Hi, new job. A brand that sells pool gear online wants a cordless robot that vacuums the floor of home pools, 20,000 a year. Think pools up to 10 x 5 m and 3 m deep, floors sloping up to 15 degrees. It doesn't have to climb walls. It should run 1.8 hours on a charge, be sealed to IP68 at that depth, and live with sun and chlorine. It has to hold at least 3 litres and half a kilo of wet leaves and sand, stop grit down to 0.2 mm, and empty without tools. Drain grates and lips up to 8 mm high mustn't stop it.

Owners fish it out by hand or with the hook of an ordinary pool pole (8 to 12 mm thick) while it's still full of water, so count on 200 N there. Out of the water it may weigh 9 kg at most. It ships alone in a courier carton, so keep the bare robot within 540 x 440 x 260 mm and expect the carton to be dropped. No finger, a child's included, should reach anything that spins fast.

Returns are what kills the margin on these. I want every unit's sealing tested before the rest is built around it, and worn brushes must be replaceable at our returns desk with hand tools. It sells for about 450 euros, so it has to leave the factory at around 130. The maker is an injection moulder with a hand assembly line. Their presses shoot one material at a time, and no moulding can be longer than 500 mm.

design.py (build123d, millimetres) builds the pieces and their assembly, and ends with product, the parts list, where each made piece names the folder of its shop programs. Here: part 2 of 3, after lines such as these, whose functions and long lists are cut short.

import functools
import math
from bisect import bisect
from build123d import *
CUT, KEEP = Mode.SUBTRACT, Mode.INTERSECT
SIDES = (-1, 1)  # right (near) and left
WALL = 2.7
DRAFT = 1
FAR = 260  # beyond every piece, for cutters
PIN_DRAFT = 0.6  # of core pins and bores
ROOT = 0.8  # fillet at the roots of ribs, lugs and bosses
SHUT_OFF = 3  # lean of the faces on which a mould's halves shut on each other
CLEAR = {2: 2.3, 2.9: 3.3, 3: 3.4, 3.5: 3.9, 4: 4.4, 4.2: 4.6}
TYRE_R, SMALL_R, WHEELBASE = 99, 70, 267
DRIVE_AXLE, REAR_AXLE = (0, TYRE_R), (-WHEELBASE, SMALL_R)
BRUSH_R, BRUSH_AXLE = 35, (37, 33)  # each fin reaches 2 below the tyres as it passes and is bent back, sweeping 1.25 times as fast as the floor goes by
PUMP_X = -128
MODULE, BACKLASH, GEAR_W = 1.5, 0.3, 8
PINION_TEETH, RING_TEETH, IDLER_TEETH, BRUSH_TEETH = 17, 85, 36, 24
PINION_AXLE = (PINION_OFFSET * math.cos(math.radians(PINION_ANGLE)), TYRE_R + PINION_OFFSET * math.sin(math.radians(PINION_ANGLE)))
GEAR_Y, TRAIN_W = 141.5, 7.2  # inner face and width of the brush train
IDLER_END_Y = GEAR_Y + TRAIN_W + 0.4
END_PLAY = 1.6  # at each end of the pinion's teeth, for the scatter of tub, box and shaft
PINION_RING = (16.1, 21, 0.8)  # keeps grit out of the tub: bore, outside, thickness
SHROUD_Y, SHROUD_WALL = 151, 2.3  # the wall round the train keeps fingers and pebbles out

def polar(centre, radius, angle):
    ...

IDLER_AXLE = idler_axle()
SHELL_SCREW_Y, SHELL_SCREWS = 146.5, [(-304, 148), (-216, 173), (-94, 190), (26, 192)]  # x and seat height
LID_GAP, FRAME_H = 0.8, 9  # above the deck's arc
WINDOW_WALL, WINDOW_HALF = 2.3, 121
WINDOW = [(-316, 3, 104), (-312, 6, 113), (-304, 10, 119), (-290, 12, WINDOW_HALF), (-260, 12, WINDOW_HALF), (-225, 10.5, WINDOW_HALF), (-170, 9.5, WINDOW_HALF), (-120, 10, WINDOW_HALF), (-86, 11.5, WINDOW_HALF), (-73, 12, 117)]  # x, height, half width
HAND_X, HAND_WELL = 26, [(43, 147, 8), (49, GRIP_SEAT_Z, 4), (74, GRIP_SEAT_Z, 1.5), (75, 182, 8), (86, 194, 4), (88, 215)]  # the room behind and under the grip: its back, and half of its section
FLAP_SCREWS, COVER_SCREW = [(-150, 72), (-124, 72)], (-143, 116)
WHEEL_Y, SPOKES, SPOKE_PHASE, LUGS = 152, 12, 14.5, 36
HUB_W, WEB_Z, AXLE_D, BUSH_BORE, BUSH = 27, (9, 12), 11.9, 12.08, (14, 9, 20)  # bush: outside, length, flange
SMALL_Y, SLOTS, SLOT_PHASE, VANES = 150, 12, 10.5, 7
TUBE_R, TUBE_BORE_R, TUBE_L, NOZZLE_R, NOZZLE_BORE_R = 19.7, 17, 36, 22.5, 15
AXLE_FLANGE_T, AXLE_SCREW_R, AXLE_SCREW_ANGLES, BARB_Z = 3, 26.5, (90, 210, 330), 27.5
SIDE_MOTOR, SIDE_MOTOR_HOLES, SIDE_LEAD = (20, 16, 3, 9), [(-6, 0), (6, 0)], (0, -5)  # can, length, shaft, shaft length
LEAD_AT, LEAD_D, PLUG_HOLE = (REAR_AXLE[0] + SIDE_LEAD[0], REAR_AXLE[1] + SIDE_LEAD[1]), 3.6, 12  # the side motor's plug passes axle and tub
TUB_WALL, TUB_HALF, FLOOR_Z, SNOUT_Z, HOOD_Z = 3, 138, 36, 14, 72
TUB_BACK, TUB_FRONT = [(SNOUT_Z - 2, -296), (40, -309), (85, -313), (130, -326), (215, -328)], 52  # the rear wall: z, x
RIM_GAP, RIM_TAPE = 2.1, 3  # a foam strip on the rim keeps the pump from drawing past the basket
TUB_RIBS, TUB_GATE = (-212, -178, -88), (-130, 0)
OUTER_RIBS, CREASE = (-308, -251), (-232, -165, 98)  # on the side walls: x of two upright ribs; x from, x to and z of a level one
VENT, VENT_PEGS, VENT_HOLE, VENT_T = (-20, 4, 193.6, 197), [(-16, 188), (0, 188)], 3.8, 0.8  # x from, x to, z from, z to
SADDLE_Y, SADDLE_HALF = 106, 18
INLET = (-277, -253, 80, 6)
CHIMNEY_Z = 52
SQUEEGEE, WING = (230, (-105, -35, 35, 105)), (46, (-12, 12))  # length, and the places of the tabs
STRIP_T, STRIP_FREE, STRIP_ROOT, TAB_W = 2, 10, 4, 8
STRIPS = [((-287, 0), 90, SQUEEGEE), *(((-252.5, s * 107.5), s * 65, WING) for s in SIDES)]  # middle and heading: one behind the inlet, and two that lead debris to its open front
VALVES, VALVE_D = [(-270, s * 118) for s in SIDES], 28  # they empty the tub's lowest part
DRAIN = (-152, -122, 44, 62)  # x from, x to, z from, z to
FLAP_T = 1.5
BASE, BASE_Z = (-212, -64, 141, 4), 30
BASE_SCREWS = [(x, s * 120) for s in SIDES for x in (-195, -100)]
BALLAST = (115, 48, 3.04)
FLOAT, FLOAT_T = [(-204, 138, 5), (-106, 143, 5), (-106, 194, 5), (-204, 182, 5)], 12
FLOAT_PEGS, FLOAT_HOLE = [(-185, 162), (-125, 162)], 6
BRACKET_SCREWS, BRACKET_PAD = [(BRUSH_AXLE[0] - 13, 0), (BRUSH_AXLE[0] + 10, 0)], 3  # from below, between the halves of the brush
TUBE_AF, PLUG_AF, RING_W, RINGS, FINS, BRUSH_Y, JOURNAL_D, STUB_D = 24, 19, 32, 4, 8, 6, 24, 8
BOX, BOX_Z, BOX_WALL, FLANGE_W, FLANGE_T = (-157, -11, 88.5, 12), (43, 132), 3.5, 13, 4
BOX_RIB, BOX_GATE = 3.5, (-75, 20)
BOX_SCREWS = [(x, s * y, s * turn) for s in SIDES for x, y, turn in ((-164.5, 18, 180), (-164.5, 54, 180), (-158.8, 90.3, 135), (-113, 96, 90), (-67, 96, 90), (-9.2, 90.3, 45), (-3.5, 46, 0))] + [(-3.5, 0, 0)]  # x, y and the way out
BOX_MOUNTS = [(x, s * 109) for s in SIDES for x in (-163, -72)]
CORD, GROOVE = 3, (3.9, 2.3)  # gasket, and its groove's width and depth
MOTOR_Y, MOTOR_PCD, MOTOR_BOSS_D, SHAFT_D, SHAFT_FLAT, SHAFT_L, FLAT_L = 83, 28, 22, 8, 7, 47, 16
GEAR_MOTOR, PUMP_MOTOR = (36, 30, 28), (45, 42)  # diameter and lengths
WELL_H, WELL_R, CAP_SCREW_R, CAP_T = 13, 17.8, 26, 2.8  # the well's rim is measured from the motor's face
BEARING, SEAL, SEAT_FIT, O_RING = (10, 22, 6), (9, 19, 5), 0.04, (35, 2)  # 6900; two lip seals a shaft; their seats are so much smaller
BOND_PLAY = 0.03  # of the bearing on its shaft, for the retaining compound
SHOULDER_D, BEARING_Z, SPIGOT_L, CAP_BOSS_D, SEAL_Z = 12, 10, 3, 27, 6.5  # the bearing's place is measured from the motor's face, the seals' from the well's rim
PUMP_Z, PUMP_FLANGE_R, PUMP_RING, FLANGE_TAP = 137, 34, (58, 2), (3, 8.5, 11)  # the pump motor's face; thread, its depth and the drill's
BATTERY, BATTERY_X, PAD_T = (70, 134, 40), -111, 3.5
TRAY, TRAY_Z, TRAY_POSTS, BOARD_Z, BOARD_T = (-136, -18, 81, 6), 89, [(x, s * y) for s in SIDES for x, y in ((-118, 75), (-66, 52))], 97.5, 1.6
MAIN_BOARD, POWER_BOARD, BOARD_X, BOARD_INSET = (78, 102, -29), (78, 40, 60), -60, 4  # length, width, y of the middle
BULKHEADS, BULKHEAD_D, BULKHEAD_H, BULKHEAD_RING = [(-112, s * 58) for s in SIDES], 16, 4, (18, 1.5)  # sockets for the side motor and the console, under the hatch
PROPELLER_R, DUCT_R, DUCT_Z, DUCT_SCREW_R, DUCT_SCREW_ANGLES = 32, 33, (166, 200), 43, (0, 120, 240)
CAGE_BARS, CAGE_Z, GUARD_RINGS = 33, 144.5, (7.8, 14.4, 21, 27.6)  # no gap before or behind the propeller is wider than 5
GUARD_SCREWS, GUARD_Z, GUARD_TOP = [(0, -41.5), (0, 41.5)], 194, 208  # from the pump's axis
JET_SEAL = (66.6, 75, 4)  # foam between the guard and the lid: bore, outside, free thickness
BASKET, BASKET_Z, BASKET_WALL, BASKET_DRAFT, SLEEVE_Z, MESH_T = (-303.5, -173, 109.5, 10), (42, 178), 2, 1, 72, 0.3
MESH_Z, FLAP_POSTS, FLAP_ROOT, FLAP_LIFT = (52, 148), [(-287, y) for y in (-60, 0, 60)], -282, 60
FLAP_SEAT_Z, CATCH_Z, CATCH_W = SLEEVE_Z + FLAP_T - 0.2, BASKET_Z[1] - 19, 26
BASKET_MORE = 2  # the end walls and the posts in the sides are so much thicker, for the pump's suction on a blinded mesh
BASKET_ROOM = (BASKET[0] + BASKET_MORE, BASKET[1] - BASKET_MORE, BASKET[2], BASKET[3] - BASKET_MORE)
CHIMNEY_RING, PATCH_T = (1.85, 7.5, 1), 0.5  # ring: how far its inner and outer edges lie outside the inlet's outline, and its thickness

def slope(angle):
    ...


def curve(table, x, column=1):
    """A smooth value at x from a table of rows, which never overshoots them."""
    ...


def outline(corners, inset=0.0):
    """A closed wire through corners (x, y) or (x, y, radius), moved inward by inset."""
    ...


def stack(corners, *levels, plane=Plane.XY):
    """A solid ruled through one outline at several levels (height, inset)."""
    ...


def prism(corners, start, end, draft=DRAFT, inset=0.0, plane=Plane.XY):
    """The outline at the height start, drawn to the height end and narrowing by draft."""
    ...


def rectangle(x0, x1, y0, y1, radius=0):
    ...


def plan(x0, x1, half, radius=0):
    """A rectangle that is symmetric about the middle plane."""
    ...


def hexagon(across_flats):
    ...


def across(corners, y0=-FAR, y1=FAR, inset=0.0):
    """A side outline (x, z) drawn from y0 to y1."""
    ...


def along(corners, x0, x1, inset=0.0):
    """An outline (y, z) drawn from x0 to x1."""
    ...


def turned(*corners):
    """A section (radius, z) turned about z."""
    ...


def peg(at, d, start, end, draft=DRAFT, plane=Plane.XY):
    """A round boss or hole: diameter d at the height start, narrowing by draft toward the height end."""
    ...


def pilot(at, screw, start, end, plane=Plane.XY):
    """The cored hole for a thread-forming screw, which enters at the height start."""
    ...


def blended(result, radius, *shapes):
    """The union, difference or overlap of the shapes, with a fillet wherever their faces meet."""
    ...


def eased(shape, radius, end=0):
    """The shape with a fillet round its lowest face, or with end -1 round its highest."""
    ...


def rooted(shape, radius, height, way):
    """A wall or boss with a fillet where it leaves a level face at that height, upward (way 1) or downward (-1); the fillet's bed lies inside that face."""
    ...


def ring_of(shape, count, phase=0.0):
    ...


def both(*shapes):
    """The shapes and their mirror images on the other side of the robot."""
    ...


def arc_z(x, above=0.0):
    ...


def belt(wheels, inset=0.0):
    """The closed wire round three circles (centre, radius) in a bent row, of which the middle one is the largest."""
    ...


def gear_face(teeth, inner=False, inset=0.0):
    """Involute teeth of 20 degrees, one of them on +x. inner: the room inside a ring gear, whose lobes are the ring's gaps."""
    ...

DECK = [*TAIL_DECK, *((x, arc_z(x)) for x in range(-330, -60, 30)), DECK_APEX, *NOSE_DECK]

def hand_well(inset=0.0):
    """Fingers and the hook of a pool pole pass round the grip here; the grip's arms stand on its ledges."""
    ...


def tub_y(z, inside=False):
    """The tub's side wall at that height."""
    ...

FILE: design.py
SLOT = [(28, -2.4, 0.6), (57, -5.2, 0.6), (57, 5.2, 0.6), (28, 2.4, 0.6)]
SLOT_FOOT = 23


def wheel_slots():
    return ring_of(prism(SLOT, SLOT_FOOT - 1, 42, -1, 0.2), SLOTS)


def make_small_wheel():
    bore = lambda z: TUBE_R + 0.25 - z * slope(0.5)
    seat = TUBE_L - 0.3
    dome = Plane((42.5, 0, 34.4), x_dir=(1, 0, -0.26), z_dir=(0.26, 0, 1))
    with BuildPart() as wheel:
        add(turned((bore(1.5), 1.5), (bore(0.4) + 1.1, 0.4), (22.2, 0.4), (22.6, 32.5), (25.5, 35.2), (42, 32, 80), (58, 26.6), (66.8, 25.2, 6), (67.3, 4), (SMALL_R - 0.2, 4), (SMALL_R, 16), (SMALL_R - 0.2, 28, 8.5),
                   (60.6, 29.7), (59.8, 28.9), (59, 29.7), (42, 35.2, 80), (26, 38.3, 3), (NOZZLE_R + 0.8, 38.3), (NOZZLE_R + 0.6, seat), (bore(seat), seat)))
        under_dome = turned((24, 10), (62, 10), (62, 27.5), (42, 33.5), (24, 36.5))
        add(ring_of(prism(SLOT, 37, SLOT_FOOT, DRAFT, -1.9) & under_dome, SLOTS))  # walls of the slots
        bevel = stack([(x - 42.5, y, r) for x, y, r in SLOT], (-2.4, 0.1), (1.6, -3.4), plane=dome)
        add(wheel_slots() + ring_of(bevel, SLOTS), mode=CUT)
    return wheel.part


def make_nozzle():
    spigot = TUBE_BORE_R - 0.15
    with BuildPart() as nozzle:
        add(turned((NOZZLE_BORE_R, TUBE_L), (NOZZLE_BORE_R + 0.15, BARB_Z - 3), (spigot - 0.4, BARB_Z - 3), (spigot, BARB_Z - 0.5), (spigot, TUBE_L), (NOZZLE_R, TUBE_L), (NOZZLE_R - 0.05, TUBE_L + 3, 1.2), (NOZZLE_BORE_R + 0.1, TUBE_L + 3, 0.8)))
        add(turned((spigot - 1, BARB_Z - 3), (spigot - 0.4, BARB_Z - 3), (spigot + 0.7, BARB_Z - 0.4), (spigot + 0.7, BARB_Z), (spigot, BARB_Z + 0.55), (spigot - 1, BARB_Z + 0.55)) & prism(plan(-7.5, 7.5, 20), 20, TUBE_L, 0))  # a firm pull on the wheel draws it off
        add([prism(plan(x - 0.8, x + 0.8, 20), BARB_Z - 4, TUBE_L - 0.8, PIN_DRAFT) for x in (-7.5, 7.5)], mode=CUT)  # leaves two tongues
        with BuildSketch(Plane.XY.offset(TUBE_L - 0.5)):
            with BuildLine(mode=Mode.PRIVATE) as vane:
                RadiusArc((0.5, 0), (NOZZLE_BORE_R + 0.6, 0), 11)
            with PolarLocations(0, VANES, 20):
                SlotArc(vane.edge(), 1.1)
            Circle(2)
        extrude(amount=3)
        add(turned((9.2, TUBE_L - 0.5), (10.3, TUBE_L - 0.5), (10.3, TUBE_L + 2.5), (9.2, TUBE_L + 2.5)))  # with it no gap between the vanes is wider than 5
    return nozzle.part


def make_hollow_axle():
    """Carries the small wheel, and is the duct of the side impeller."""
    t, ears = AXLE_FLANGE_T, [polar((0, 0), AXLE_SCREW_R, a) for a in AXLE_SCREW_ANGLES]
    with BuildPart() as axle:
        add(turned((TUBE_BORE_R - 0.45, -t), (AXLE_SCREW_R + 4.5, -t), (AXLE_SCREW_R + 4.5, 0), (TUBE_R, 0, t / 2), (TUBE_R - TUBE_L * slope(0.55), TUBE_L), (TUBE_BORE_R + 0.1, TUBE_L),
                   (TUBE_BORE_R, BARB_Z + 0.55), (TUBE_BORE_R + 0.65, BARB_Z + 0.05), (TUBE_BORE_R + 0.65, BARB_Z - 0.7), (TUBE_BORE_R - 0.07, BARB_Z - 2.6)))  # the groove takes the nozzle's barbs
        with BuildSketch(Plane.XY.offset(-t)):
            Circle(SIDE_MOTOR[0] / 2)
            with PolarLocations(13, len(ears), AXLE_SCREW_ANGLES[0]):
                Rectangle(10, 3)
        extrude(amount=t)  # the motor's seat on three arms
        add([peg(at, CLEAR[2.9], -t, 0, 0) for at in ears] + [peg(at, CLEAR[2], -t, 0, 0) for at in SIDE_MOTOR_HOLES], mode=CUT)
        add([peg(SIDE_LEAD, LEAD_D + 0.6, -t, 0, 0), peg((0, -10.2), PLUG_HOLE, -t, 0, 0)], mode=CUT)  # for the motor's lead and its plug
    return axle.part


STUB_SEAT_Y = tub_y(TYRE_R - 10, True)
STUB_L, STUB_HEAD, STUB_TAP = WHEEL_Y + HUB_W + 1.3 - STUB_SEAT_Y, (18, 4), (5, 11)


def make_stub_axle():
    with BuildPart() as axle:
        add(turned((0, -STUB_HEAD[1]), (STUB_HEAD[0] / 2, -STUB_HEAD[1], 0.6), (STUB_HEAD[0] / 2, 0, 0.4), (AXLE_D / 2, 0), (AXLE_D / 2, STUB_L - 0.6), (AXLE_D / 2 - 0.6, STUB_L), (0, STUB_L)))
        add(turned((0, STUB_L - 15.3), (2.1, STUB_L - 14), (2.1, STUB_L - STUB_TAP[1]), (STUB_TAP[0] / 2, STUB_L - STUB_TAP[1]), (STUB_TAP[0] / 2, STUB_L), (0, STUB_L)), mode=CUT)  # M5
    return axle.part


# ---------------------------------------------------------------- tub

TUB_FLOOR = [(-360, SNOUT_Z), (-238, SNOUT_Z, 5), (-222, FLOOR_Z, 5), (-3, FLOOR_Z, 5), (-2, 63, 8), (7, HOOD_Z, 8), (90, HOOD_Z), (90, 240), (-360, 240)]


@functools.cache
def tub_body(wall=0.0):
    """The tub's outer shape, or the room in it."""
    level = lambda z, x: Pos(0, 0, z) * outline(plan(x, TUB_FRONT + (z - HOOD_Z) * slope(DRAFT), tub_y(z), 7), wall)
    walls, floor = Solid.make_loft([level(*row) for row in TUB_BACK], ruled=True), across(TUB_FLOOR, inset=wall)
    return blended(walls & floor, wall / 2, walls, floor) if wall else walls & floor


@functools.cache
def over_tub(lift=0.0):
    """All above the tub's rim, which follows the underside of the deck and of the hand well."""
    under = lambda x: curve(DECK, x) + lift - RIM_GAP - WALL * math.hypot(1, curve(DECK, x + 0.5) - curve(DECK, x - 0.5))
    rim = [(x, under(x)) for x in (*range(-330, 10, 30), 12, 21, 30, 38, 45, 50, 54, 58)]
    return across([(-420, rim[0][1]), *rim, (120, rim[-1][1]), (120, 260), (-420, 260)]) + hand_well(lift - WALL - RIM_GAP)


def side_peg(at, d, start, end, draft=DRAFT):
    """A boss or hole in the near side wall; start and end are distances from the middle plane."""
    return peg(at, d, start, end, draft, Plane.XZ)


def tub_bores():
    """The holes through each side wall."""
    bores = [side_peg(BRUSH_AXLE, JOURNAL_D + 0.7, GEAR_Y, 134.5, 0.5), side_peg(PINION_AXLE, 16.9, GEAR_Y, 134.5, 0.5), side_peg(DRIVE_AXLE, AXLE_D - 0.09, WHEEL_Y, 134.5, 0)]
    return both(*bores, *[side_peg(at, CLEAR[4.2], GEAR_Y, 134.5, 0) for at in (*FLAP_SCREWS, COVER_SCREW)], prism(rectangle(*DRAIN, 4), GEAR_Y, 134.5, plane=Plane.XZ))


def tub_rib(x):
    """Stiffens the side wall against the pump's suction."""
    low, top = FLOOR_Z + 2, 125
    return along([(tub_y(low) - 12, low), (tub_y(low) - 1.5, low), (tub_y(top) - 1.5, top), (tub_y(top) - 5, top)], x - 2, x + 2) & prism(plan(x - 1.5, x + 1.5, 150), FLOOR_Z, top + 1, 0.55)


def saddle():
    """Carries a drive motor's seal cap close to the wall, and so sets the pinion's distance from ring and idler."""
    (x, z), r = PINION_AXLE, CAP_BOSS_D / 2 - 0.05
    plate = prism(rectangle(x - SADDLE_HALF, x + SADDLE_HALF, SADDLE_Y - 0.3, SADDLE_Y + 2.7), FLOOR_Z + 2, z + 6, 0.55)
    tie = prism(rectangle(x - 1.3, x + 1.3, SADDLE_Y + 1, TUB_HALF - 1.5), FLOOR_Z + 2, z - r - 2, 0.55)
    notch = across([(x - r, z), (x + r, z), (x + r + 0.05, z + 3), (x + r + 1.8, z + 6), (x - r - 1.8, z + 6), (x - r - 0.05, z + 3)]) + side_peg(PINION_AXLE, 2 * r, -FAR, FAR, 0)
    return blended(plate - notch + tie, ROOT, plate - notch, tie)


def strip_place(at, turn):
    return Location((*at, SNOUT_Z)) * Rot(0, 0, turn)


def strip_ribs():
    """Each holds a rubber strip in a groove above the floor's underside, so that nothing rigid hangs below it."""
    return [strip_place(at, turn) * prism(plan(-length / 2 - 2.4, length / 2 + 2.4, STRIP_T / 2 + 2.4), 2, STRIP_ROOT + TUB_WALL) for at, turn, (length, tabs) in STRIPS]


def gate_dimple():
    """What the drill leaves of the sprue, over the base plate."""
    return turned((0, FLOOR_Z), (3.25, FLOOR_Z), (0, FLOOR_Z + 3.25 / slope(59))).moved(Pos(*TUB_GATE))


def gear_shroud(start, end, more):
    """What lies within so much of the room that pinion, idler and brush gear run in."""
    gears = [(Vector(*at), MODULE * (teeth / 2 + 1) + 1.5 + more) for at, teeth in ((PINION_AXLE, PINION_TEETH + 1), (IDLER_AXLE, IDLER_TEETH), (BRUSH_AXLE, BRUSH_TEETH))]
    lean = abs(end - start) * slope(PIN_DRAFT)
    return Solid.make_loft([Plane.XZ.offset(y) * belt(gears, inset) for y, inset in ((start, 0), (end, lean))], ruled=True)


def make_tub():
    floor, boss_y = FLOOR_Z + TUB_WALL, GEAR_Y - 0.3
    axle_bosses = [polar(REAR_AXLE, AXLE_SCREW_R, a) for a in AXLE_SCREW_ANGLES]
    with BuildPart() as tub:
        add(tub_body())
        cheek = across([(-8, 38), (24, 15, 16), (55, 15, 18), (55, 48, 30), (TUB_FRONT - 6, HOOD_Z + 1), (-8, HOOD_Z + 1)], -145, -130) + (gear_shroud(130, 145, SHROUD_WALL + 0.4) & across(rectangle(-70, 70, 0, HOOD_Z - 4)))
        cheek &= along([(-135.75, 6), (-137.7, 6), (-138.5, 76), (-135.05, 76)], -70, 70)  # carries the brush
        bosses = [side_peg(PINION_AXLE, 22, 137.5, GEAR_Y - END_PLAY - PINION_RING[2]), side_peg(BRUSH_AXLE, 30, 137, boss_y), side_peg(IDLER_AXLE, 13, 137, boss_y + 0.2),
                  side_peg(IDLER_AXLE, 8.6, boss_y, IDLER_END_Y, 0.5)]
        bosses += [side_peg(at, FLOAT_HOLE + 0.6, 139, 155.5, PIN_DRAFT) for at in FLOAT_PEGS] + [side_peg(at, VENT_HOLE + 0.5, 139.5, 149.5, PIN_DRAFT) for at in VENT_PEGS]
        bosses += [prism(rectangle(x - 1.2, x + 1.2, 104, 136), 138, 141.2, 2, plane=Plane.XZ) for x in OUTER_RIBS] + [prism(rectangle(*CREASE[:2], CREASE[2] - 3, CREASE[2] + 3), 138, 140, 45, plane=Plane.XZ)]
        lugs = [prism(rectangle(x - 6.5, x + 6.5, z - 3, z), 139, 151, 0.6, plane=Plane.XZ) for x, z in SHELL_SCREWS]
        braces = [along([(-139, z - 11), (-150.5, z - 2), (-139, z - 2)], x - 8, x + 8) & prism(rectangle(x + s * 5.3 - 1, x + s * 5.3 + 1, z - 15, z), 138, 152, 0.6, plane=Plane.XZ) for x, z in SHELL_SCREWS for s in SIDES]
        gusset = across([(7, 138), (45, 138), (45, 141), (7, 150)], -2, 2) & prism(plan(0, 50, 1.2), 137, 151, 0.6)  # stiffens the wall round the stub axle
        gussets = [Location((DRIVE_AXLE[0], 0, DRIVE_AXLE[1])) * Rot(90, 0, 0) * Rot(0, 0, turn) * gusset for turn in (45, 105, 165)]
        shroud = gear_shroud(137, SHROUD_Y, SHROUD_WALL) - gear_shroud(SHROUD_Y + 1, 136, 0.3) - prism(rectangle(IDLER_AXLE[0] + 10, IDLER_AXLE[0] + 17, 0, 25), SHROUD_Y + 1, 136, 0.6, plane=Plane.XZ)  # sand falls out below
        add(both(cheek))
        fillet(tub.edges(Select.NEW).filter_by_position(Axis.Y, -136, 136), TUB_WALL / 2)
        axle_seats = [side_peg(DRIVE_AXLE, 18, 138, WHEEL_Y - 1.2).fuse(*gussets), *[side_peg(at, 7, 137.5, SMALL_Y - AXLE_FLANGE_T) for at in axle_bosses]]
        add(both(*axle_seats, *lugs))
        fillet(tub.edges(Select.NEW), ROOT)
        add(both(*bosses, *braces, shroud))
        add([tub_body(TUB_WALL), over_tub()], mode=CUT)
        add(both(*map(tub_rib, TUB_RIBS), saddle()) + [peg(at, 8.4, floor - 1, 50) for at in BASE_SCREWS] + [peg(at, 7.4, HOOD_Z + 1, HOOD_Z + 14) for at in BRACKET_SCREWS])
        fillet(tub.edges(Select.NEW), ROOT)
        inside = [rooted(stack(plan(*INLET), (SNOUT_Z + 2, -2.6), (CHIMNEY_Z - 2, -2.2), (CHIMNEY_Z, -1.2)), TUB_WALL / 2, SNOUT_Z + TUB_WALL, 1)]  # the chimney's tip finds the basket's sleeve
        inside += [rooted(peg(at, 13, floor - 1, BOX_Z[1] - FLANGE_T, 0.55), TUB_WALL / 2, floor, 1) for at in BOX_MOUNTS]
        inside += [peg((x, s * 95), 4.4, foot, BASKET_Z[0]) for s in SIDES for x, foot in ((-288, SNOUT_Z + 2), (-186, floor - 1))]  # the basket stands on these
        inside += strip_ribs() + [peg(TUB_GATE, 11, floor - 1, floor + 1.8, 30)]
        add(inside)
        holes = [prism(plan(*INLET), CHIMNEY_Z + 1, SNOUT_Z - 1, 0.6, -0.4)] + [pilot(at, 3.5, HOOD_Z, HOOD_Z + 11.5) for at in BRACKET_SCREWS] + [gate_dimple()]
        holes += [peg(at, 8.6, FLOOR_Z, 112, 0.55) for at in BOX_MOUNTS] + [pilot(at, 4.2, BOX_Z[1] - FLANGE_T, 114.5) for at in BOX_MOUNTS] + [pilot(at, 4.2, FLOOR_Z, 47.5) for at in BASE_SCREWS]
        holes += [pilot(at, screw, s * start, s * 138.5, Plane.XZ) for s in SIDES for at, screw, start in ((IDLER_AXLE, 3.5, IDLER_END_Y), *((at, 2.9, SMALL_Y - AXLE_FLANGE_T) for at in axle_bosses))]
        holes += both(*[prism([(x - 2.1, 153), (x - 1.95, SHELL_SCREW_Y - 2, 1.9), (x + 1.95, SHELL_SCREW_Y - 2, 1.9), (x + 2.1, 153)], z - 4, z + 1, 0) for x, z in SHELL_SCREWS])
        for at, turn, (length, tabs) in STRIPS:
            slots = [prism(plan(x - TAB_W / 2 - 0.15, x + TAB_W / 2 + 0.15, STRIP_T / 2 + 0.1), STRIP_ROOT, STRIP_ROOT + TUB_WALL, PIN_DRAFT) for x in tabs]
            holes += [strip_place(at, turn) * hole for hole in (prism(plan(-length / 2 - 0.3, length / 2 + 0.3, STRIP_T / 2 + 0.2), 0, STRIP_ROOT, PIN_DRAFT), *slots)]
        holes += [peg(where, d, SNOUT_Z, SNOUT_Z + TUB_WALL) for at in VALVES for where, d in ((at, 4.1), *((polar(at, 8.2, 72 * k), 7.5) for k in range(5)))]
        holes += [side_peg(LEAD_AT, PLUG_HOLE, GEAR_Y, 134, 0)]
        holes += both(prism(rectangle(*VENT, 1.5), 143, 136, plane=Plane.XZ))  # air vent
        add(holes + tub_bores(), mode=CUT)
    return tub.part


def make_rim_tape():
    """Drawn at its free thickness; the deck squeezes it by 30%."""
    with BuildPart() as tape:
        add(tub_body() & over_tub())
        add([tub_body(TUB_WALL), over_tub(RIM_TAPE)], mode=CUT)
        y, z = HAND_WELL[-2][:2]
        fillet([min(tape.edges(), key=lambda edge: abs(edge.center() - (TUB_FRONT, s * y, z))) for s in SIDES], RIM_TAPE)  # where it bends down into the hand well's notch
    return tape.part


LIP_END = [(BASE[1] - 1.4 - (z - FLOOR_Z) * slope(SHUT_OFF), z) for z in (FLOOR_Z, 60)]  # the side lips end behind the drive wheels


def make_base_plate():
    seat = FLOOR_Z - BALLAST[2]
    with BuildPart() as plate:
        add(prism(plan(*BASE), 54, BASE_Z))
        add(prism(plan(*BASE), 54.5, BASE_Z + 2.7, inset=2.3), mode=CUT)
        add(across([(-230, FLOOR_Z), (-104, FLOOR_Z, 60), (-68, 54.5), (-68, 60), (-230, 60)]), mode=CUT)  # the lips rise toward the drive wheels
        add(across([*LIP_END, (-50, 60), (-50, FLOOR_Z)]), mode=CUT)
        add(prism(plan(-230, -50, tub_y(FLOOR_Z) + 0.5), FLOOR_Z, 60, -DRAFT), mode=CUT)
        add([peg(at, 12, BASE_Z + 2, seat) for at in BASE_SCREWS])
        add([peg(at, CLEAR[4.2], BASE_Z, seat, 0) for at in BASE_SCREWS], mode=CUT)
    return plate.part


BALLAST_AT = (sum(x for x, y in BASE_SCREWS) / len(BASE_SCREWS), 107)
BALLAST_HOLES = [(x - BALLAST_AT[0], y - BALLAST_AT[1]) for x, y in BASE_SCREWS if y > 0]


def make_ballast_plate():
    with BuildPart() as plate:
        with BuildSketch():
            RectangleRounded(*BALLAST[:2], 5)
            with Locations(BALLAST_HOLES):
                Circle(2.5, mode=CUT)
        extrude(amount=BALLAST[2])
    return plate.part


def make_float():
    """Lies on two pegs between the tub and the shell's flank, which keeps it there."""
    return soft_sheet(FLOAT, FLOAT_PEGS, FLOAT_HOLE, FLOAT_T)


def soft_sheet(corners, holes, d, thickness):
    with BuildPart() as sheet:
        with BuildSketch():
            add(Face(outline(corners)))
            if holes:
                with Locations(holes):
                    Circle(d / 2, mode=CUT)
        extrude(amount=thickness)
    return sheet.part


DRAIN_FLAP, DRAIN_FLAP_HOLE = rectangle(DRAIN[0] - 6, DRAIN[1] + 6, -32, 8, 3), 7.4
INLET_FLAP, INLET_FLAP_HOLE = plan(-294, -246, 87, 5), 5.6
BARB = [(TAB_W / 2, 0), (TAB_W / 2, TUB_WALL + 0.1), (TAB_W / 2 + 0.9, TUB_WALL + 0.1), (TAB_W / 2 - 1.5, TUB_WALL + 6)]  # half of a tab that is pulled through the tub's floor
VENT_FLAP = rectangle(VENT[0] - 3, VENT[1] + 3, -4.5, 11.5, 3)
MESHES = {"side": rectangle(-54, 54, 0, MESH_Z[1] - MESH_Z[0] + 8, 2), "end": rectangle(-98, 98, 0, MESH_Z[1] - MESH_Z[0] + 8, 2)}
CATCH_PATCH = rectangle(-CATCH_W / 2 - 5, CATCH_W / 2 + 5, 102, 115, 2)  # its heights too are measured from the meshes' foot
BATTERY_PAD = plan(-26, 26, 14, 3)


def make_drain_flap():
    """Sucked shut in the water, it lets the tub drain when the robot is lifted out."""
    return soft_sheet(DRAIN_FLAP, [(x, 0) for x, z in FLAP_SCREWS], DRAIN_FLAP_HOLE, FLAP_T)


def make_inlet_flap():
    """Keeps the debris in when the pump stops."""
    return soft_sheet(INLET_FLAP, FLAP_POSTS, INLET_FLAP_HOLE, FLAP_T)


def make_vent_flap():
    """Lets the air out as the robot sinks, and is sucked shut by the pump."""
    return soft_sheet(VENT_FLAP, [(x, 0) for x, z in VENT_PEGS], VENT_HOLE, VENT_T)


def strip_outline(length, tabs):
    barbs = [(x + s * w, STRIP_ROOT + h) for x in reversed(tabs) for s in (1, -1) for w, h in BARB[::s]]
    return [(length / 2, STRIP_ROOT), *barbs, (-length / 2, STRIP_ROOT), (-length / 2, -STRIP_FREE, 1), (length / 2, -STRIP_FREE, 1)]


def make_squeegee():
    return soft_sheet(strip_outline(*SQUEEGEE), [], 0, STRIP_T)


def make_guide_wing():
    return soft_sheet(strip_outline(*WING), [], 0, STRIP_T)


def make_jet_seal():
    """Drawn at its free thickness; the shut lid squeezes it by 30%, so that the jet can't leak back to the pump."""
    return sleeve(*JET_SEAL)


def make_side_mesh():
    """Woven cloth of 180 micron, drawn as a plain sheet"""
    return soft_sheet(MESHES["side"], [], 0, MESH_T)


def make_end_mesh():
    """The same cloth"""
    return soft_sheet(MESHES["end"], [], 0, MESH_T)


def make_catch_patch():
    """Closes a catch's slot; the thumb presses the catch in through it."""
    return soft_sheet(CATCH_PATCH, [], 0, PATCH_T)


def make_pinion_ring():
    """Turns with the pinion; the pump's suction presses it against the tub's boss."""
    return sleeve(*PINION_RING)


def make_battery_pad():
    return soft_sheet(BATTERY_PAD, [], 0, PAD_T)


# ---------------------------------------------------------------- gears and brush

PINION_Y = MOTOR_Y + SHAFT_L - FLAT_L
PINION_FACE = (GEAR_Y - PINION_Y, WHEEL_Y + WEB_Z[0] - END_PLAY - PINION_Y)  # one row of teeth serves idler and ring, so it may stand off its place sideways
SEAT_T = 2.5  # under the screw in a shaft's end


def shaft_socket(start, end):
    """The hole for the motor shaft's end, with its flat toward +x."""
    return peg((0, 0), SHAFT_D + 0.35, start, end, PIN_DRAFT) - prism(plan(SHAFT_FLAT - SHAFT_D / 2, 9, 9), end, start, PIN_DRAFT)


def make_pinion():
    (first, last), middle = PINION_FACE, sum(PINION_FACE) / 2
    teeth = lambda z: Pos(0, 0, z) * gear_face(PINION_TEETH, inset=abs(z - middle) * slope(PIN_DRAFT)).outer_wire()
    with BuildPart() as pinion:
        add(turned((0, 0), (6.6, 0), (6.8, FLAT_L - 3), (7.95, FLAT_L - 1), (8.1, first), (0, first)))
        add(Solid.make_loft([teeth(z) for z in (first, middle, last)], ruled=True))
        add([shaft_socket(0, FLAT_L), peg((0, 0), CLEAR[4], FLAT_L, first, 0)], mode=CUT)
        add(turned((0, FLAT_L + SEAT_T), (5, FLAT_L + SEAT_T), (5.2, first + 2), (7.9, first + 3), (8.2, last), (0, last)), mode=CUT)
    return pinion.part


IDLER_GATE = (10.5, 0)  # a pad for the gate, clear of the tub's boss that the hub runs on


def make_idler():
    rim = MODULE * (IDLER_TEETH / 2 - 1.25) - 2.8
    with BuildPart() as idler:
        extrude(gear_face(IDLER_TEETH), TRAIN_W, dir=(0, 0, 1))
        for face, web in ((0, 2.5), (TRAIN_W, TRAIN_W - 2.5)):
            add(turned((7, face), (rim, face), (rim - 0.1, web), (7.1, web)), mode=CUT)
        add(peg(IDLER_GATE, 2.6, TRAIN_W / 2, 0))
        add(peg((0, 0), 8.95, 0, TRAIN_W, 0.5), mode=CUT)
    return idler.part


TUBE_LENGTH, PLUG_L = RINGS * RING_W + 0.4, 14
JOURNAL_L = GEAR_Y + 0.2 - BRUSH_Y - TUBE_LENGTH


def tube_plug(start, way):
    return prism(hexagon(PLUG_AF + 0.14), start, start + way * PLUG_L, 0.5)


def make_brush_gear():
    rim = MODULE * (BRUSH_TEETH / 2 - 1.25) - 2.8
    with BuildPart() as gear:
        extrude(gear_face(BRUSH_TEETH), TRAIN_W, dir=(0, 0, 1))
        add([peg((0, 0), JOURNAL_D + 0.2, 0, -JOURNAL_L, 0.6), tube_plug(-JOURNAL_L, -1)])
        add(turned((0, TRAIN_W), (rim, TRAIN_W), (rim - 0.1, 2.6), (9.4, 2.6), (9.3, 2.5 - JOURNAL_L), (7.3, 2.5 - JOURNAL_L), (7.1, -JOURNAL_L - PLUG_L), (0, -JOURNAL_L - PLUG_L)), mode=CUT)
    return gear.part


def make_brush_tube():
    with BuildPart() as tube:
        with BuildSketch():
            Polygon(hexagon(TUBE_AF), align=None)
            Polygon(hexagon(PLUG_AF), align=None, mode=CUT)
        extrude(amount=TUBE_LENGTH)
    return tube.part


def make_brush_bush():
    with BuildPart() as bush:
        add([peg((0, 0), 28, -2, 0, 0), tube_plug(0, 1)])
        add(turned((0, -2), (STUB_D / 2 + 0.25, -2), (STUB_D / 2 + 0.15, 10), (0, 10)), mode=CUT)
        add(turned((0, 10), (7.4, 10), (7.5, PLUG_L), (0, PLUG_L)), mode=CUT)
        add(ring_of(peg((8.1, 0), 2.3, -2, 8, PIN_DRAFT), 6), mode=CUT)  # cored under the corners
    return bush.part


def make_brush_ring():
    mid = RING_W / 2
    fin = [(15, -1.05), (BRUSH_R, -0.6), (BRUSH_R, 0.6), (15, 1.05)]  # so thin that the bent fins take under 2 N off the tyres
    with BuildPart() as ring:
        add(turned((0, 0), (15.8, 0), (16, mid), (15.8, RING_W), (0, RING_W)))
        add(ring_of(stack(fin, (0.5, 0.16), (mid, 0), (RING_W - 0.5, 0.16)), FINS))
        add(stack(hexagon(TUBE_AF), (0, 0), (mid, 0.16), (RING_W, 0)), mode=CUT)
    return ring.part


def make_brush_bracket():
    """Hangs from the tub between the two halves of the brush."""
    (x, z), (back, _), (front, _), under = BRUSH_AXLE, *BRACKET_SCREWS, HOOD_Z - BRACKET_PAD
    pad = rectangle(back - 4.5, front + 4.5, under, HOOD_Z)
    with BuildPart() as bracket:
        add(across([(back + 4.2, z - 7, 6), (front - 4.2, z - 7, 6), (front - 4.2, under + 1), (back + 4.2, under + 1)], -1.5, 1.5))
        add(stack(pad, (-4.5, 0.04), (0, 0), (4.5, 0.04), plane=Plane.XZ))
        add(both(side_peg(BRUSH_AXLE, 11, 1, BRUSH_Y - 2.3), side_peg(BRUSH_AXLE, STUB_D, 1, BRUSH_Y + 10, 0.5)))
        add([peg(at, CLEAR[3.5], under, HOOD_Z, 0) for at in BRACKET_SCREWS] + both(side_peg(BRUSH_AXLE, 4.3, BRUSH_Y + 10, 1.2, 0.5)), mode=CUT)
    return bracket.part


# ---------------------------------------------------------------- dry box and pump

MOTOR_SCREWS = [polar((0, 0), MOTOR_PCD / 2, 45 + 90 * k) for k in range(4)]
SEAL_CAP_SCREWS = [polar((0, 0), CAP_SCREW_R, 45 + 90 * k) for k in range(4)]
MOTOR_FACES = [Plane((PINION_AXLE[0], s * MOTOR_Y, PINION_AXLE[1]), (1, 0, 0), (0, s, 0)) for s in SIDES] + [Plane((PUMP_X, 0, PUMP_Z))]  # z points out of the box


def well(face):
    """The collar on the outside of the box that takes a seal cap."""
    webs = [face * web for web in ring_of(prism(plan(WELL_R + 2, CAP_SCREW_R, 1.2), 0.5, WELL_H - 0.5), 4, 45)]
    return [peg((0, 0), 44.2, 0.5, WELL_H, 0.6, face), *webs, *[peg(at, 6.6, 0.5, WELL_H, 0.6, face) for at in SEAL_CAP_SCREWS]]


def well_holes(face):
    holes = [peg((0, 0), 2 * WELL_R + 0.2, WELL_H, BOX_WALL, 0.6, face), peg((0, 0), O_RING[0] + 2.8 * O_RING[1], WELL_H, WELL_H - 0.75 * O_RING[1], 0, face), peg((0, 0), MOTOR_BOSS_D + 0.2, 0, BOX_WALL, 0, face)]
    return holes + [peg(at, CLEAR[3], 0, BOX_WALL, 0, face) for at in MOTOR_SCREWS] + [pilot(at, 2.9, WELL_H, WELL_H - 8, face) for at in SEAL_CAP_SCREWS]


def box_room():
    low, top = BOX_Z
    (x, z), out = PINION_AXLE, MOTOR_SCREWS[0][0]
    seats = [across([(x + s * out - 3.9, low), (x + s * out + 3.9, low), (x + s * out + 3.2, z + 14), (x + s * out - 3.2, z + 14)], MOTOR_Y, MOTOR_Y + 6) for s in SIDES]  # each motor bears on two upright ribs
    return eased(prism(plan(*BOX), top + 1, low + BOX_WALL, inset=BOX_WALL), BOX_WALL / 2).cut(*both(*seats))


def gasket_line(inset=0.0):
    return outline(plan(*BOX), inset - 0.75)

def make_dry_box():
    low, top = BOX_Z
    floor, under = low + BOX_WALL, top - FLANGE_T
    length, width, height = BATTERY
    with BuildPart() as box:
        add(eased(prism(plan(*BOX), top, low), 1.5 * BOX_WALL))
        add(prism(plan(*BOX), top, under, inset=-FLANGE_W))
        fillet(box.edges(Select.NEW).filter_by_position(Axis.Z, under - 1, under + 1), BOX_WALL / 2)
        add([prism(rectangle(x - 6.5, x + 6.5, *sorted((y * 0.75, y * 1.06)), 6), top, under) for x, y in BOX_MOUNTS])  # ears
        boss = peg((0, 0), 6.8, under + 1, top - 13) + prism(plan(-8.5, -2, 1.1), under + 1, top - 12.5)
        add([Pos(x, y) * Rot(0, 0, turn) * boss for x, y, turn in BOX_SCREWS] + [part for face in MOTOR_FACES[:2] for part in well(face)])
        add([prism(plan(BOX[0] + 8, BOX[1] - 8, 1), low + 1, low - BOX_RIB).moved(Pos(0, y)) for y in (-60, -BOX_GATE[1], BOX_GATE[1], 60)] + [peg(BOX_GATE, 5.2, low + 1, low - BOX_RIB)])  # ribs against the water's pressure
        add(box_room(), mode=CUT)
        cradle = [plan(BATTERY_X + s * (length / 2 + 1.3) - 1, BATTERY_X + s * (length / 2 + 1.3) + 1, 42) for s in SIDES]
        cradle += [rectangle(BATTERY_X + 5, BATTERY_X + 30, s * (width / 2 + 1.3) - 1, s * (width / 2 + 1.3) + 1) for s in SIDES]
        add([prism(rib, floor - 1, floor + 10) for rib in cradle] + [peg(at, 8.4, floor - 1, TRAY_Z, 0.6) for at in TRAY_POSTS])
        groove = Solid.extrude(Pos(0, 0, top) * Face(gasket_line(-GROOVE[0] / 2), [gasket_line(GROOVE[0] / 2)]), (0, 0, -GROOVE[1]))
        holes = [pilot(at[:2], 3.5, top, top - 11) for at in BOX_SCREWS] + [peg(at, CLEAR[4.2], top, under, 0) for at in BOX_MOUNTS]
        holes += [pilot(at, 3.5, TRAY_Z, TRAY_Z - 11.5) for at in TRAY_POSTS] + [peg(at, 4.2, low, TRAY_Z - 14, 0.6) for at in TRAY_POSTS]
        add([groove, *holes, *[hole for face in MOTOR_FACES[:2] for hole in well_holes(face)]], mode=CUT)
    return box.part


def make_box_gasket():
    with BuildPart() as gasket:
        path = gasket_line()
        sweep(Face(Wire.make_circle(CORD / 2, Plane(path @ 0, z_dir=path % 0))), path)
    return gasket.part


DUCT_SCREWS = [polar((PUMP_X, 0), DUCT_SCREW_R, a) for a in DUCT_SCREW_ANGLES]


FLANGE_TAPS = [polar((0, 0), CAP_SCREW_R, 90 * k) for k in range(4)]  # for the seal cap; the cover's screws enter from below, between them


def ring_groove(at, ring, face):
    """For an O-ring (bore, cord) that is squeezed by a quarter against a flat face."""
    (bore, cord), floor = ring, face - 0.75 * ring[1]
    return turned((bore / 2, floor), (bore / 2 + 1.4 * cord, floor), (bore / 2 + 1.4 * cord, face), (bore / 2, face)).moved(Pos(*at))


def make_box_cover():
    low, pump = BOX_Z[1], (PUMP_X, 0)
    top = low + BOX_WALL
    with BuildPart() as cover:
        add(prism(plan(*BOX), low, top, inset=-FLANGE_W))
        add(prism(plan(*BOX), low + 1, low - 2.5, inset=BOX_WALL + 0.3) - prism(plan(*BOX), low - 3, low + 1, inset=BOX_WALL + 2))  # lip that centres it
        ribs = [rectangle(start, BOX[1] - 4, y - 1, y + 1) for start, y in ((PUMP_X + PUMP_FLANGE_R + 0.6, 0), (-147.5, -38), (-147.5, 38), (-150, -78), (-150, 78))] + [plan(x - 1, x + 1, 84) for x in (-79, -48)]
        add([prism(rib, top - 1, top + 8) for rib in ribs] + [peg(pump, 2 * PUMP_FLANGE_R + 2, top - 1, PUMP_Z)] + [peg(at, 7.8, top - 1, DUCT_Z[0], 0.6) for at in DUCT_SCREWS])
        holes = [peg(at[:2], CLEAR[3.5], low, top, 0) for at in BOX_SCREWS] + [hole for at in BULKHEADS for hole in (peg(at, BULKHEAD_D + 0.2, low, top, 0), ring_groove(at, BULKHEAD_RING, top))]
        holes += [hole for at in DUCT_SCREWS for hole in (pilot(at, 3.5, DUCT_Z[0], DUCT_Z[0] - 12), peg(at, 3.4, low, DUCT_Z[0] - 15, PIN_DRAFT))]
        holes += [peg(pump, PUMP_MOTOR[0] + 0.4, low, PUMP_Z, PIN_DRAFT), ring_groove(pump, PUMP_RING, PUMP_Z), *[peg((PUMP_X + x, y), CLEAR[3], low, PUMP_Z, 0) for x, y in SEAL_CAP_SCREWS]]
        add(holes, mode=CUT)
    return cover.part


def make_pump_flange():
    """The pump motor's face lies on it, and the pump's intake washes it: the motor's 8 W leave at about 3 K over the water."""
    r, bore, recess, shelf = PUMP_FLANGE_R, MOTOR_BOSS_D / 2 + 0.1, O_RING[0] / 2 + 1.4 * O_RING[1], WELL_H - 0.75 * O_RING[1]
    d, thread, drilled = FLANGE_TAP
    tapped = turned((0, 0), (d / 2, 0), (d / 2, -thread), (1.25, -thread), (1.25, 0.75 - drilled), (0, -drilled))
    with BuildPart() as flange:
        add(turned((bore + 0.4, 0), (r - 0.5, 0), (r, 0.5), (r, WELL_H - 0.5), (r - 0.5, WELL_H), (recess, WELL_H), (recess, shelf, 0.4), (WELL_R + 0.4, shelf), (WELL_R, shelf - 0.4), (WELL_R, BOX_WALL, 0.4), (bore, BOX_WALL), (bore, 0.4)))
        add([peg(at, CLEAR[3], 0, BOX_WALL, 0) for at in MOTOR_SCREWS], mode=CUT)
        add([from_above(at, WELL_H) * tapped for at in FLANGE_TAPS] + [from_below(at, 0) * tapped for at in SEAL_CAP_SCREWS], mode=CUT)
    return flange.part


SEAL_CAP_H = SEAL_Z + 2 * SEAL[2] + 0.5
BEARING_END = BEARING_Z + BEARING[2] + 0.4 - WELL_H  # the floor of the bearing's seat, from the well's rim; the outer ring has room to find its place


def make_seal_cap():
    """Takes the bearing from the dry side and two greased seals from the wet side; the water presses these onto the web between."""
    bearing, seal, half = (BEARING[1] - SEAT_FIT) / 2, (SEAL[1] - SEAT_FIT) / 2, SEAL_CAP_SCREWS[0][0] + 4.6
    with BuildPart() as cap:
        add(prism(plan(-half, half, half, 4.6), 0, CAP_T))
        add(turned((15.3, 0), (15.4, -SPIGOT_L), (O_RING[0] / 2 - 0.5, -SPIGOT_L), (O_RING[0] / 2, 0.8 - SPIGOT_L), (O_RING[0] / 2 + 0.03, 0)))  # spigot for the O-ring
        add([peg((0, 0), CAP_BOSS_D, CAP_T, SEAL_CAP_H, PIN_DRAFT), peg((0, 0), CAP_BOSS_D, 0, -SPIGOT_L)])
        add(turned((0, -SPIGOT_L), (bearing + 0.5, -SPIGOT_L), (bearing, 0.5 - SPIGOT_L), (bearing, BEARING_END), (9.4, BEARING_END), (9.3, BEARING_END + 0.7), (5.5, BEARING_END + 0.7),
                   (5.5, SEAL_Z), (seal, SEAL_Z), (seal, SEAL_CAP_H - 0.5), (seal + 0.5, SEAL_CAP_H), (0, SEAL_CAP_H)), mode=CUT)
        add([peg(at, CLEAR[2.9], 0, CAP_T, 0) for at in SEAL_CAP_SCREWS], mode=CUT)
    return cap.part


def board_holes(size):
    return [(a * (size[0] / 2 - BOARD_INSET), b * (size[1] / 2 - BOARD_INSET)) for a in SIDES for b in SIDES]


BOARD_SCREWS = [(BOARD_X + x, size[2] + y) for size in (MAIN_BOARD, POWER_BOARD) for x, y in board_holes(size)]
LEAD_SLOT = rectangle(-76, -57, 23, 39, 5)


def make_board_tray():
    """Holds the battery down and carries both boards."""
    top = TRAY_Z + WALL
    with BuildPart() as tray:
        add(prism(plan(*TRAY), TRAY_Z + 5.5, TRAY_Z))
        add(prism(plan(*TRAY), TRAY_Z + 6, top, inset=1.6), mode=CUT)
        add([prism(plan(-160, PUMP_X + PUMP_MOTOR[0] / 2 + 2.5, PUMP_MOTOR[0] / 2 + 2.5, 20), TRAY_Z - 1, TRAY_Z + 7, -DRAFT), prism(LEAD_SLOT, TRAY_Z, top, 0)], mode=CUT)
        add([peg(at, 6.2, top - 1, BOARD_Z) for at in BOARD_SCREWS])
        add([pilot(at, 2.9, BOARD_Z, TRAY_Z) for at in BOARD_SCREWS] + [peg(at, CLEAR[3.5], TRAY_Z, top, 0) for at in TRAY_POSTS], mode=CUT)
    return tray.part


def bare_board(size):
    with BuildPart() as board:
        with BuildSketch():
            Rectangle(*size[:2])
            with Locations(board_holes(size)):
                Circle(1.6, mode=CUT)
        extrude(amount=BOARD_T)
    return board.part


def make_main_board():
    return bare_board(MAIN_BOARD)


def make_power_board():
    return bare_board(POWER_BOARD)


PROPELLER_BLADES = dict(root=6, tip=PROPELLER_R, low=6, rise=4.8, thick=2.2, span=54, count=3)  # 11.5 cubic metres an hour at 0.10 N m; the seals take 0.012 more
IMPELLER_BLADES = dict(root=2.8, tip=TUBE_BORE_R - 1.1, low=1.5, rise=3.6, thick=1.4, span=52, count=5)


def blades(root, tip, low, rise, thick, span, count, depth=0.0):
    """Helical blades that lift the water when they turn anticlockwise about z; with depth, what lies so far under them, widening downward."""
    side, lean, over = rectangle(root, tip, -thick / 2, thick / 2), 0, 0
    if depth:
        side, lean, over = [(root, -depth), (tip + 3 + depth * slope(SHUT_OFF), -depth), (tip + 3, 0), (root, 0)], SHUT_OFF, 0.05
    cut = lambda t: Rot(0, 0, -span * t) * Pos(0, 0, low + thick / 2 + rise * t) * Rot(lean * (1 - 2 * t), 0, 0) * (Plane.XZ * outline(side))
    return ring_of(Solid.make_loft([cut(k / 6 * (1 + 2 * over) - over) for k in range(7)]), count, -10)


def make_propeller():
    with BuildPart() as propeller:
        add(turned((0, 0), (7.1, 0), (6.9, FLAT_L + SEAT_T - 0.4), (6.5, FLAT_L + SEAT_T), (0, FLAT_L + SEAT_T)))  # the top leaves room for the gate beside the screw's head
        add([under - peg((0, 0), 13.4, 0, FLAT_L, -PIN_DRAFT) for under in blades(**PROPELLER_BLADES, depth=14)], mode=CUT)  # under the blades the hub's draft runs the other way
        add(blades(**PROPELLER_BLADES))
        add([shaft_socket(0, FLAT_L), peg((0, 0), CLEAR[4], FLAT_L, FLAT_L + SEAT_T, 0)], mode=CUT)
    return propeller.part


def make_side_impeller():
    with BuildPart() as impeller:
        add(turned((0, 0), (3.6, 0), (3.6, 7.5), (2, 9.4), (0, 9.4)))
        add(blades(**IMPELLER_BLADES))
        add(peg((0, 0), SIDE_MOTOR[2] - 0.04, 0, SIDE_MOTOR[3] - 1, 0), mode=CUT)  # pressed onto the knurled shaft
    return impeller.part


def duct_r(z):
    return DUCT_R + 2.5 + (DUCT_Z[1] - z) * slope(0.6)


def make_duct():
    low, top = DUCT_Z
    with BuildPart() as duct:
        add(turned((DUCT_R + 2, low), (DUCT_R + 6.2, low), (DUCT_R + 6.2, low + 2.4), (duct_r(low + 5), low + 5), (duct_r(top), top), (DUCT_R + 0.35, top), (DUCT_R, low + 6)))
        add(ring_of(prism(plan(DUCT_R + 2.1, DUCT_R + 6.1, 1.2), low, CAGE_Z, PIN_DRAFT), CAGE_BARS))  # keep fingers out of the intake
        add(ring_of(prism(plan(DUCT_R + 3, DUCT_SCREW_R + 4.5, 4.5, 3), low, low + 2.4), len(DUCT_SCREWS)))
        add([peg(at, 8.2, low, GUARD_Z, PIN_DRAFT) for at in GUARD_SCREWS] + both(prism(rectangle(-1.3, 1.3, DUCT_R + 2.7, GUARD_SCREWS[1][1]), low, GUARD_Z, 0.55)))
        add([peg((x - PUMP_X, y), CLEAR[3.5], low, low + 3, 0) for x, y in DUCT_SCREWS], mode=CUT)
        add([pilot(at, 3.5, GUARD_Z, GUARD_Z - 12) for at in GUARD_SCREWS] + [peg(at, 4.4, low, GUARD_Z - 14, PIN_DRAFT) for at in GUARD_SCREWS], mode=CUT)
    return duct.part


def make_guard():
    """Keeps fingers from the propeller, and carries the jet's seal."""
    seat = DUCT_Z[1] + 0.2
    with BuildPart() as guard:
        add(turned((duct_r(GUARD_Z) + 0.2, GUARD_Z), (DUCT_R + 4.6, GUARD_Z), (DUCT_R + 4.4, GUARD_TOP), (DUCT_R + 0.5, GUARD_TOP), (DUCT_R + 0.35, seat), (duct_r(seat) + 0.2, seat)))
        add([turned((r - 0.9, seat), (r + 0.9, seat), (r + 0.8, seat + 7), (r - 0.8, seat + 7)) for r in GUARD_RINGS] + [peg((0, 0), 4.2, seat, seat + 7)])
        add(ring_of(prism(plan(1, DUCT_R + 1.5, 0.9), seat, seat + 7), 4, 45))
        add(both(prism(rectangle(-4.5, 4.5, DUCT_R + 3.3, GUARD_SCREWS[1][1] + 4.5, 3), GUARD_Z, GUARD_Z + 2.4)))
        add([peg(at, CLEAR[3.5], GUARD_Z, GUARD_Z + 3, 0) for at in GUARD_SCREWS], mode=CUT)
    return guard.part


# ---------------------------------------------------------------- filter basket

def basket_room(start=BASKET_Z[1] + 1):
    return prism(plan(*BASKET_ROOM), start, BASKET_Z[0] + BASKET_WALL, BASKET_DRAFT, BASKET_WALL - (start - BASKET_Z[1]) * slope(BASKET_DRAFT))


def sleeve_bore():
    return stack(plan(*INLET), (BASKET_Z[0] - 1, -4.9), (BASKET_Z[0] + 1.8, -2.65), (SLEEVE_Z, -2.3))


def make_basket():
    low, top = BASKET_Z
    middle = (BASKET[0] + BASKET[1]) / 2
    with BuildPart() as basket:
        add(prism(plan(*BASKET), top, low, BASKET_DRAFT))
        add(prism(plan(*BASKET), top, low, BASKET_DRAFT, -BASKET_MORE) & prism(plan(middle - 4, middle + 4, FAR), MESH_Z[0] - 4, MESH_Z[1] + 1.5, 0))  # thickens the post in each side
        add(basket_room(), mode=CUT)
        with BuildSketch(Plane.XZ):
            with Locations((middle, sum(MESH_Z) / 2)), GridLocations(53, 0, 2, 1):
                RectangleRounded(47, MESH_Z[1] - MESH_Z[0], 3)
        extrude(amount=FAR, both=True, mode=CUT)
        with BuildSketch(Plane.YZ.offset(middle)):
            with Locations((0, sum(MESH_Z) / 2)), GridLocations(48.5, 0, 4, 1):
                RectangleRounded(42.5, MESH_Z[1] - MESH_Z[0], 3)
        extrude(amount=FAR, both=True, mode=CUT)
        add(prism(plan(*INLET), low + 1, SLEEVE_Z, 0.6, -4.6))  # slips over the tub's chimney
        add([peg(at, 8.4, low + 1, SLEEVE_Z, 0.6) for at in FLAP_POSTS] + [peg(at, INLET_FLAP_HOLE - 0.2, SLEEVE_Z, FLAP_SEAT_Z) for at in FLAP_POSTS])  # the washers bear on these collars
        add([sleeve_bore(), *[peg(at, 3.1, FLAP_SEAT_Z, SLEEVE_Z, 0) for at in FLAP_POSTS]], mode=CUT)
        add([pilot(at, 2.9, SLEEVE_Z, SLEEVE_Z - 9) for at in FLAP_POSTS] + [peg(at, 4.6, low, SLEEVE_Z - 11, PIN_DRAFT) for at in FLAP_POSTS], mode=CUT)
        add(both(prism(plan(middle - CATCH_W / 2 - 0.6, middle + CATCH_W / 2 + 0.6, 3.4, 0.5), BASKET[2] + 1, BASKET[2] - 4, plane=Plane.XZ).moved(Pos(0, 0, CATCH_Z - 3.1))), mode=CUT)  # the lid's catches are pressed in here
    return basket.part


CATCH_Y = BASKET[2] - BASKET_WALL - (BASKET_Z[1] - CATCH_Z) * slope(BASKET_DRAFT)  # the wall's inner face at the catches


def catch_taper():
    """Between the edges of a catch's arm, which widens toward its root."""
    middle = (BASKET[0] + BASKET[1]) / 2
    edge = [(CATCH_W / 2 + (z - CATCH_Z) * slope(SHUT_OFF), z) for z in (CATCH_Z - 7, BASKET_Z[1] + 6)]
    return across([(middle + s * half, z) for s in SIDES for half, z in edge[::s]])


def catch_notch():
    """Over each catch the lid's edge is notched, for the mould to reach the barb."""
    rise, back, front = BASKET_Z[1] + 5 - CATCH_Z, CATCH_Y - 0.2, CATCH_Y + 8
    return along([(back, CATCH_Z), (front, CATCH_Z), (front + rise * slope(SHUT_OFF), CATCH_Z + rise), (back - rise * slope(PIN_DRAFT), CATCH_Z + rise)], *BASKET[:2]) & catch_taper()


def make_basket_lid():
    top = BASKET_Z[1]
    middle = (BASKET[0] + BASKET[1]) / 2
    wall = CATCH_Y
    peak = arc_z(middle, FRAME_H) + curve(WINDOW, middle) - WINDOW_WALL - 1  # the shut lid holds the basket down, which would float
    grip = [(104, top + 1), (102, top + 6), (42, peak - 8, 20), (32, peak, 8)]
    with BuildPart() as lid:
        add(prism(plan(*BASKET), top, top + BASKET_WALL))
        add(prism(plan(*BASKET_ROOM), top, top - 6, BASKET_DRAFT, BASKET_WALL + 0.15) - prism(plan(*BASKET_ROOM), top - 6, top, inset=BASKET_WALL + 1.9))
        add(both(prism(rectangle(middle - CATCH_W / 2 - 2.6, middle + CATCH_W / 2 + 2.6, wall - 5, wall + 3), top - 7, top)), mode=CUT)
        catch = [(wall - 2.3, top + 1), (wall - 2, CATCH_Z - 5.5), (wall - 0.7, CATCH_Z - 5.5), (wall + 1.5, CATCH_Z - 1), (wall + 1.55, CATCH_Z), (wall + 1.55, top + 1)]
        add(both(along(catch, middle - CATCH_W, middle + CATCH_W) & catch_taper()))
        add(both(catch_notch()), mode=CUT)
        add(along([*grip, *((-y, *rest) for y, *rest in reversed(grip))], middle - 2, middle + 2) & prism(plan(middle - 1.2, middle + 1.2, FAR), top, peak + 1, 0.6))
    return lid.part


def make_notch_filling():
    """Closes the notch in the basket lid's edge over a catch."""
    with BuildPart() as filling:
        add(prism(plan(*BASKET), BASKET_Z[1], BASKET_Z[1] + BASKET_WALL) & catch_notch())
    return filling.part


def make_chimney_ring():
    """Lies under the basket's floor and wipes the tub's chimney; drawn free, 0.45 a side tighter than this."""
    inner, outer, thickness = CHIMNEY_RING
    with BuildPart() as ring:
        add(Solid.extrude(Face(outline(plan(*INLET), -outer), [outline(plan(*INLET), -inner)]), (0, 0, thickness)))
    return ring.part


# ---------------------------------------------------------------- bought parts

def pan_screw(d, length, head_d, head_h, point):
    with BuildPart() as screw:
        add(turned((0, -length), (d / 2 - point[0], -length), (d / 2, point[1] - length), (d / 2, 0), (head_d / 2, 0), (head_d / 2, 0.55 * head_h), (0.32 * head_d, head_h), (0, head_h)))
        add(ring_of(prism(plan(-0.26 * head_d, 0.26 * head_d, 0.06 * head_d), head_h, 0.45 * head_h, 0), 4)[:2], mode=CUT)  # cross recess
    return screw.part


@functools.cache
def tapping_screw(d, length):
    return pan_screw(d, length, *{2.9: (5.5, 2.4), 3.5: (6.6, 2.9), 4.2: (8, 3.5)}[d], (0.4 * d, 0.8 * d))


@functools.cache
def machine_screw(d, length):
    return pan_screw(d, length, *{2: (4, 1.6), 3: (5.6, 2.4), 4: (8, 3.1)}[d], (0.12 * d, 0.12 * d))


def make_wheel_screw():
    """Button head M5 x 10; its 3 mm key passes the hole in the wheel's face."""
    with BuildPart() as screw:
        add(turned((0, -10), (1.9, -10), (2.5, -9.4), (2.5, 0), (4.75, 0), (4.75, 0.4), (4.3, 1.1), (1.9, 2.75), (0, 2.75)))
        add(prism(hexagon(3), 2.75, 0.9, 0), mode=CUT)
    return screw.part


def sleeve(bore, outside, length, start=0.0):
    with BuildPart() as ring:
        with BuildSketch(Plane.XY.offset(start)):
            Circle(outside / 2)
            Circle(bore / 2, mode=CUT)
        extrude(amount=length)
    return ring.part


def nut(d, across_flats, height):
    with BuildPart() as part:
        with BuildSketch():
            RegularPolygon(across_flats / 2, 6, major_radius=False)
            Circle(d / 2, mode=CUT)
        extrude(amount=height)
    return part.part


def spring_pin(d, length):
    """Coiled from strip, a little larger than its hole."""
    r = d / 2 + 0.04
    with BuildPart() as pin:
        add(turned((0.3 * d, 0), (r - 0.2, 0), (r, 1), (r, length - 1), (r - 0.2, length), (0.3 * d, length)))
    return pin.part


def dowel(d, length):
    with BuildPart() as pin:
        Cylinder(d / 2, length, align=(Align.CENTER, Align.CENTER, Align.MIN))
        chamfer(pin.edges().filter_by(GeomType.CIRCLE), d / 10)
    return pin.part


def make_bush():
    outside, length, flange = BUSH
    with BuildPart() as bush:
        add(turned((BUSH_BORE / 2, 1 - length), (outside / 2 - 0.3, 1 - length), (outside / 2, 1.8 - length), (outside / 2, 0), (flange / 2, 0), (flange / 2, 1), (BUSH_BORE / 2, 1)))
    return bush.part


def make_lip_seal():
    r, h, w = SEAL[0] / 2, (SEAL[1] - SEAL[0]) / 2, SEAL[2]
    ring = [(0.93, 0), (1, 0.1), (1, 0.9), (0.93, 1), (0.76, 1), (0.72, 0.95), (0.72, 0.28)]
    lip = [(0.3, 0.28), (0.25, 0.42), (0.4, 0.6), (0.4, 0.74), (0.3, 0.95), (0.23, 0.95), (0, 0.72), (0.205, 0.28), (0.22, 0)]
    with BuildPart() as seal:
        add(turned(*[(r + a * h, b * w) for a, b in ring + lip]))
    return seal.part


def o_ring(bore, cord):
    with BuildPart() as ring:
        Torus((bore + cord) / 2, cord / 2)
    return ring.part


def motor_case(*steps):
    """Steps (diameter, length) behind a face with a centring boss and four M3 holes."""
    with BuildPart() as case:
        z = 0
        for d, length in steps:
            add(turned((0, z), (d / 2 - 0.5, z), (d / 2, z - 0.5), (d / 2, z - length + 0.5), (d / 2 - 0.5, z - length), (0, z - length)))
            z -= length
        add(peg((0, 0), MOTOR_BOSS_D, 0, 2.5, 0))
        add([peg(at, 3, 0, -7, 0) for at in MOTOR_SCREWS] + [peg((0, 0), SHOULDER_D + 0.2, 3, -12, 0)], mode=CUT)
    return case.part


def make_gear_motor():
    d, gearbox, can = GEAR_MOTOR
    return motor_case((d, gearbox), (d - 0.2, can))


def make_pump_motor():
    d, length = PUMP_MOTOR
    return motor_case((d, 9), (d - 1, length - 18), (d, 9))


def make_motor_shaft():
    """Steps down from the bearing's shoulder and seat to the seals' polished land and the flat, so that nothing scores the land or a lip on its way on."""
    seat, land, seat_end, land_end = (BEARING[0] - BOND_PLAY) / 2, SEAL[0] / 2, BEARING_Z + BEARING[2], SHAFT_L - FLAT_L
    with BuildPart() as shaft:
        add(turned((0, -11.8), (SHOULDER_D / 2, -11.8), (SHOULDER_D / 2, BEARING_Z), (seat, BEARING_Z), (seat, seat_end), (land, seat_end + 1), (land, land_end - 1.5), (SHAFT_D / 2, land_end),
                   (SHAFT_D / 2, SHAFT_L - 0.7), (SHAFT_D / 2 - 0.5, SHAFT_L), (0, SHAFT_L)))
        add([prism(plan(SHAFT_FLAT - SHAFT_D / 2, 9, 9), SHAFT_L - FLAT_L, SHAFT_L, 0), peg((0, 0), 4, SHAFT_L, SHAFT_L - 10, 0)], mode=CUT)
    return shaft.part


def make_side_motor():
    d, length, shaft, _ = SIDE_MOTOR
    with BuildPart() as motor:
        add(turned((0, 0), (d / 2, 0), (d / 2, length, 3), (0, length)))
        add([peg(at, 2, 0, 4, 0) for at in SIDE_MOTOR_HOLES] + [peg((0, 0), shaft + 0.1, length, 5, 0)], mode=CUT)
    return motor.part
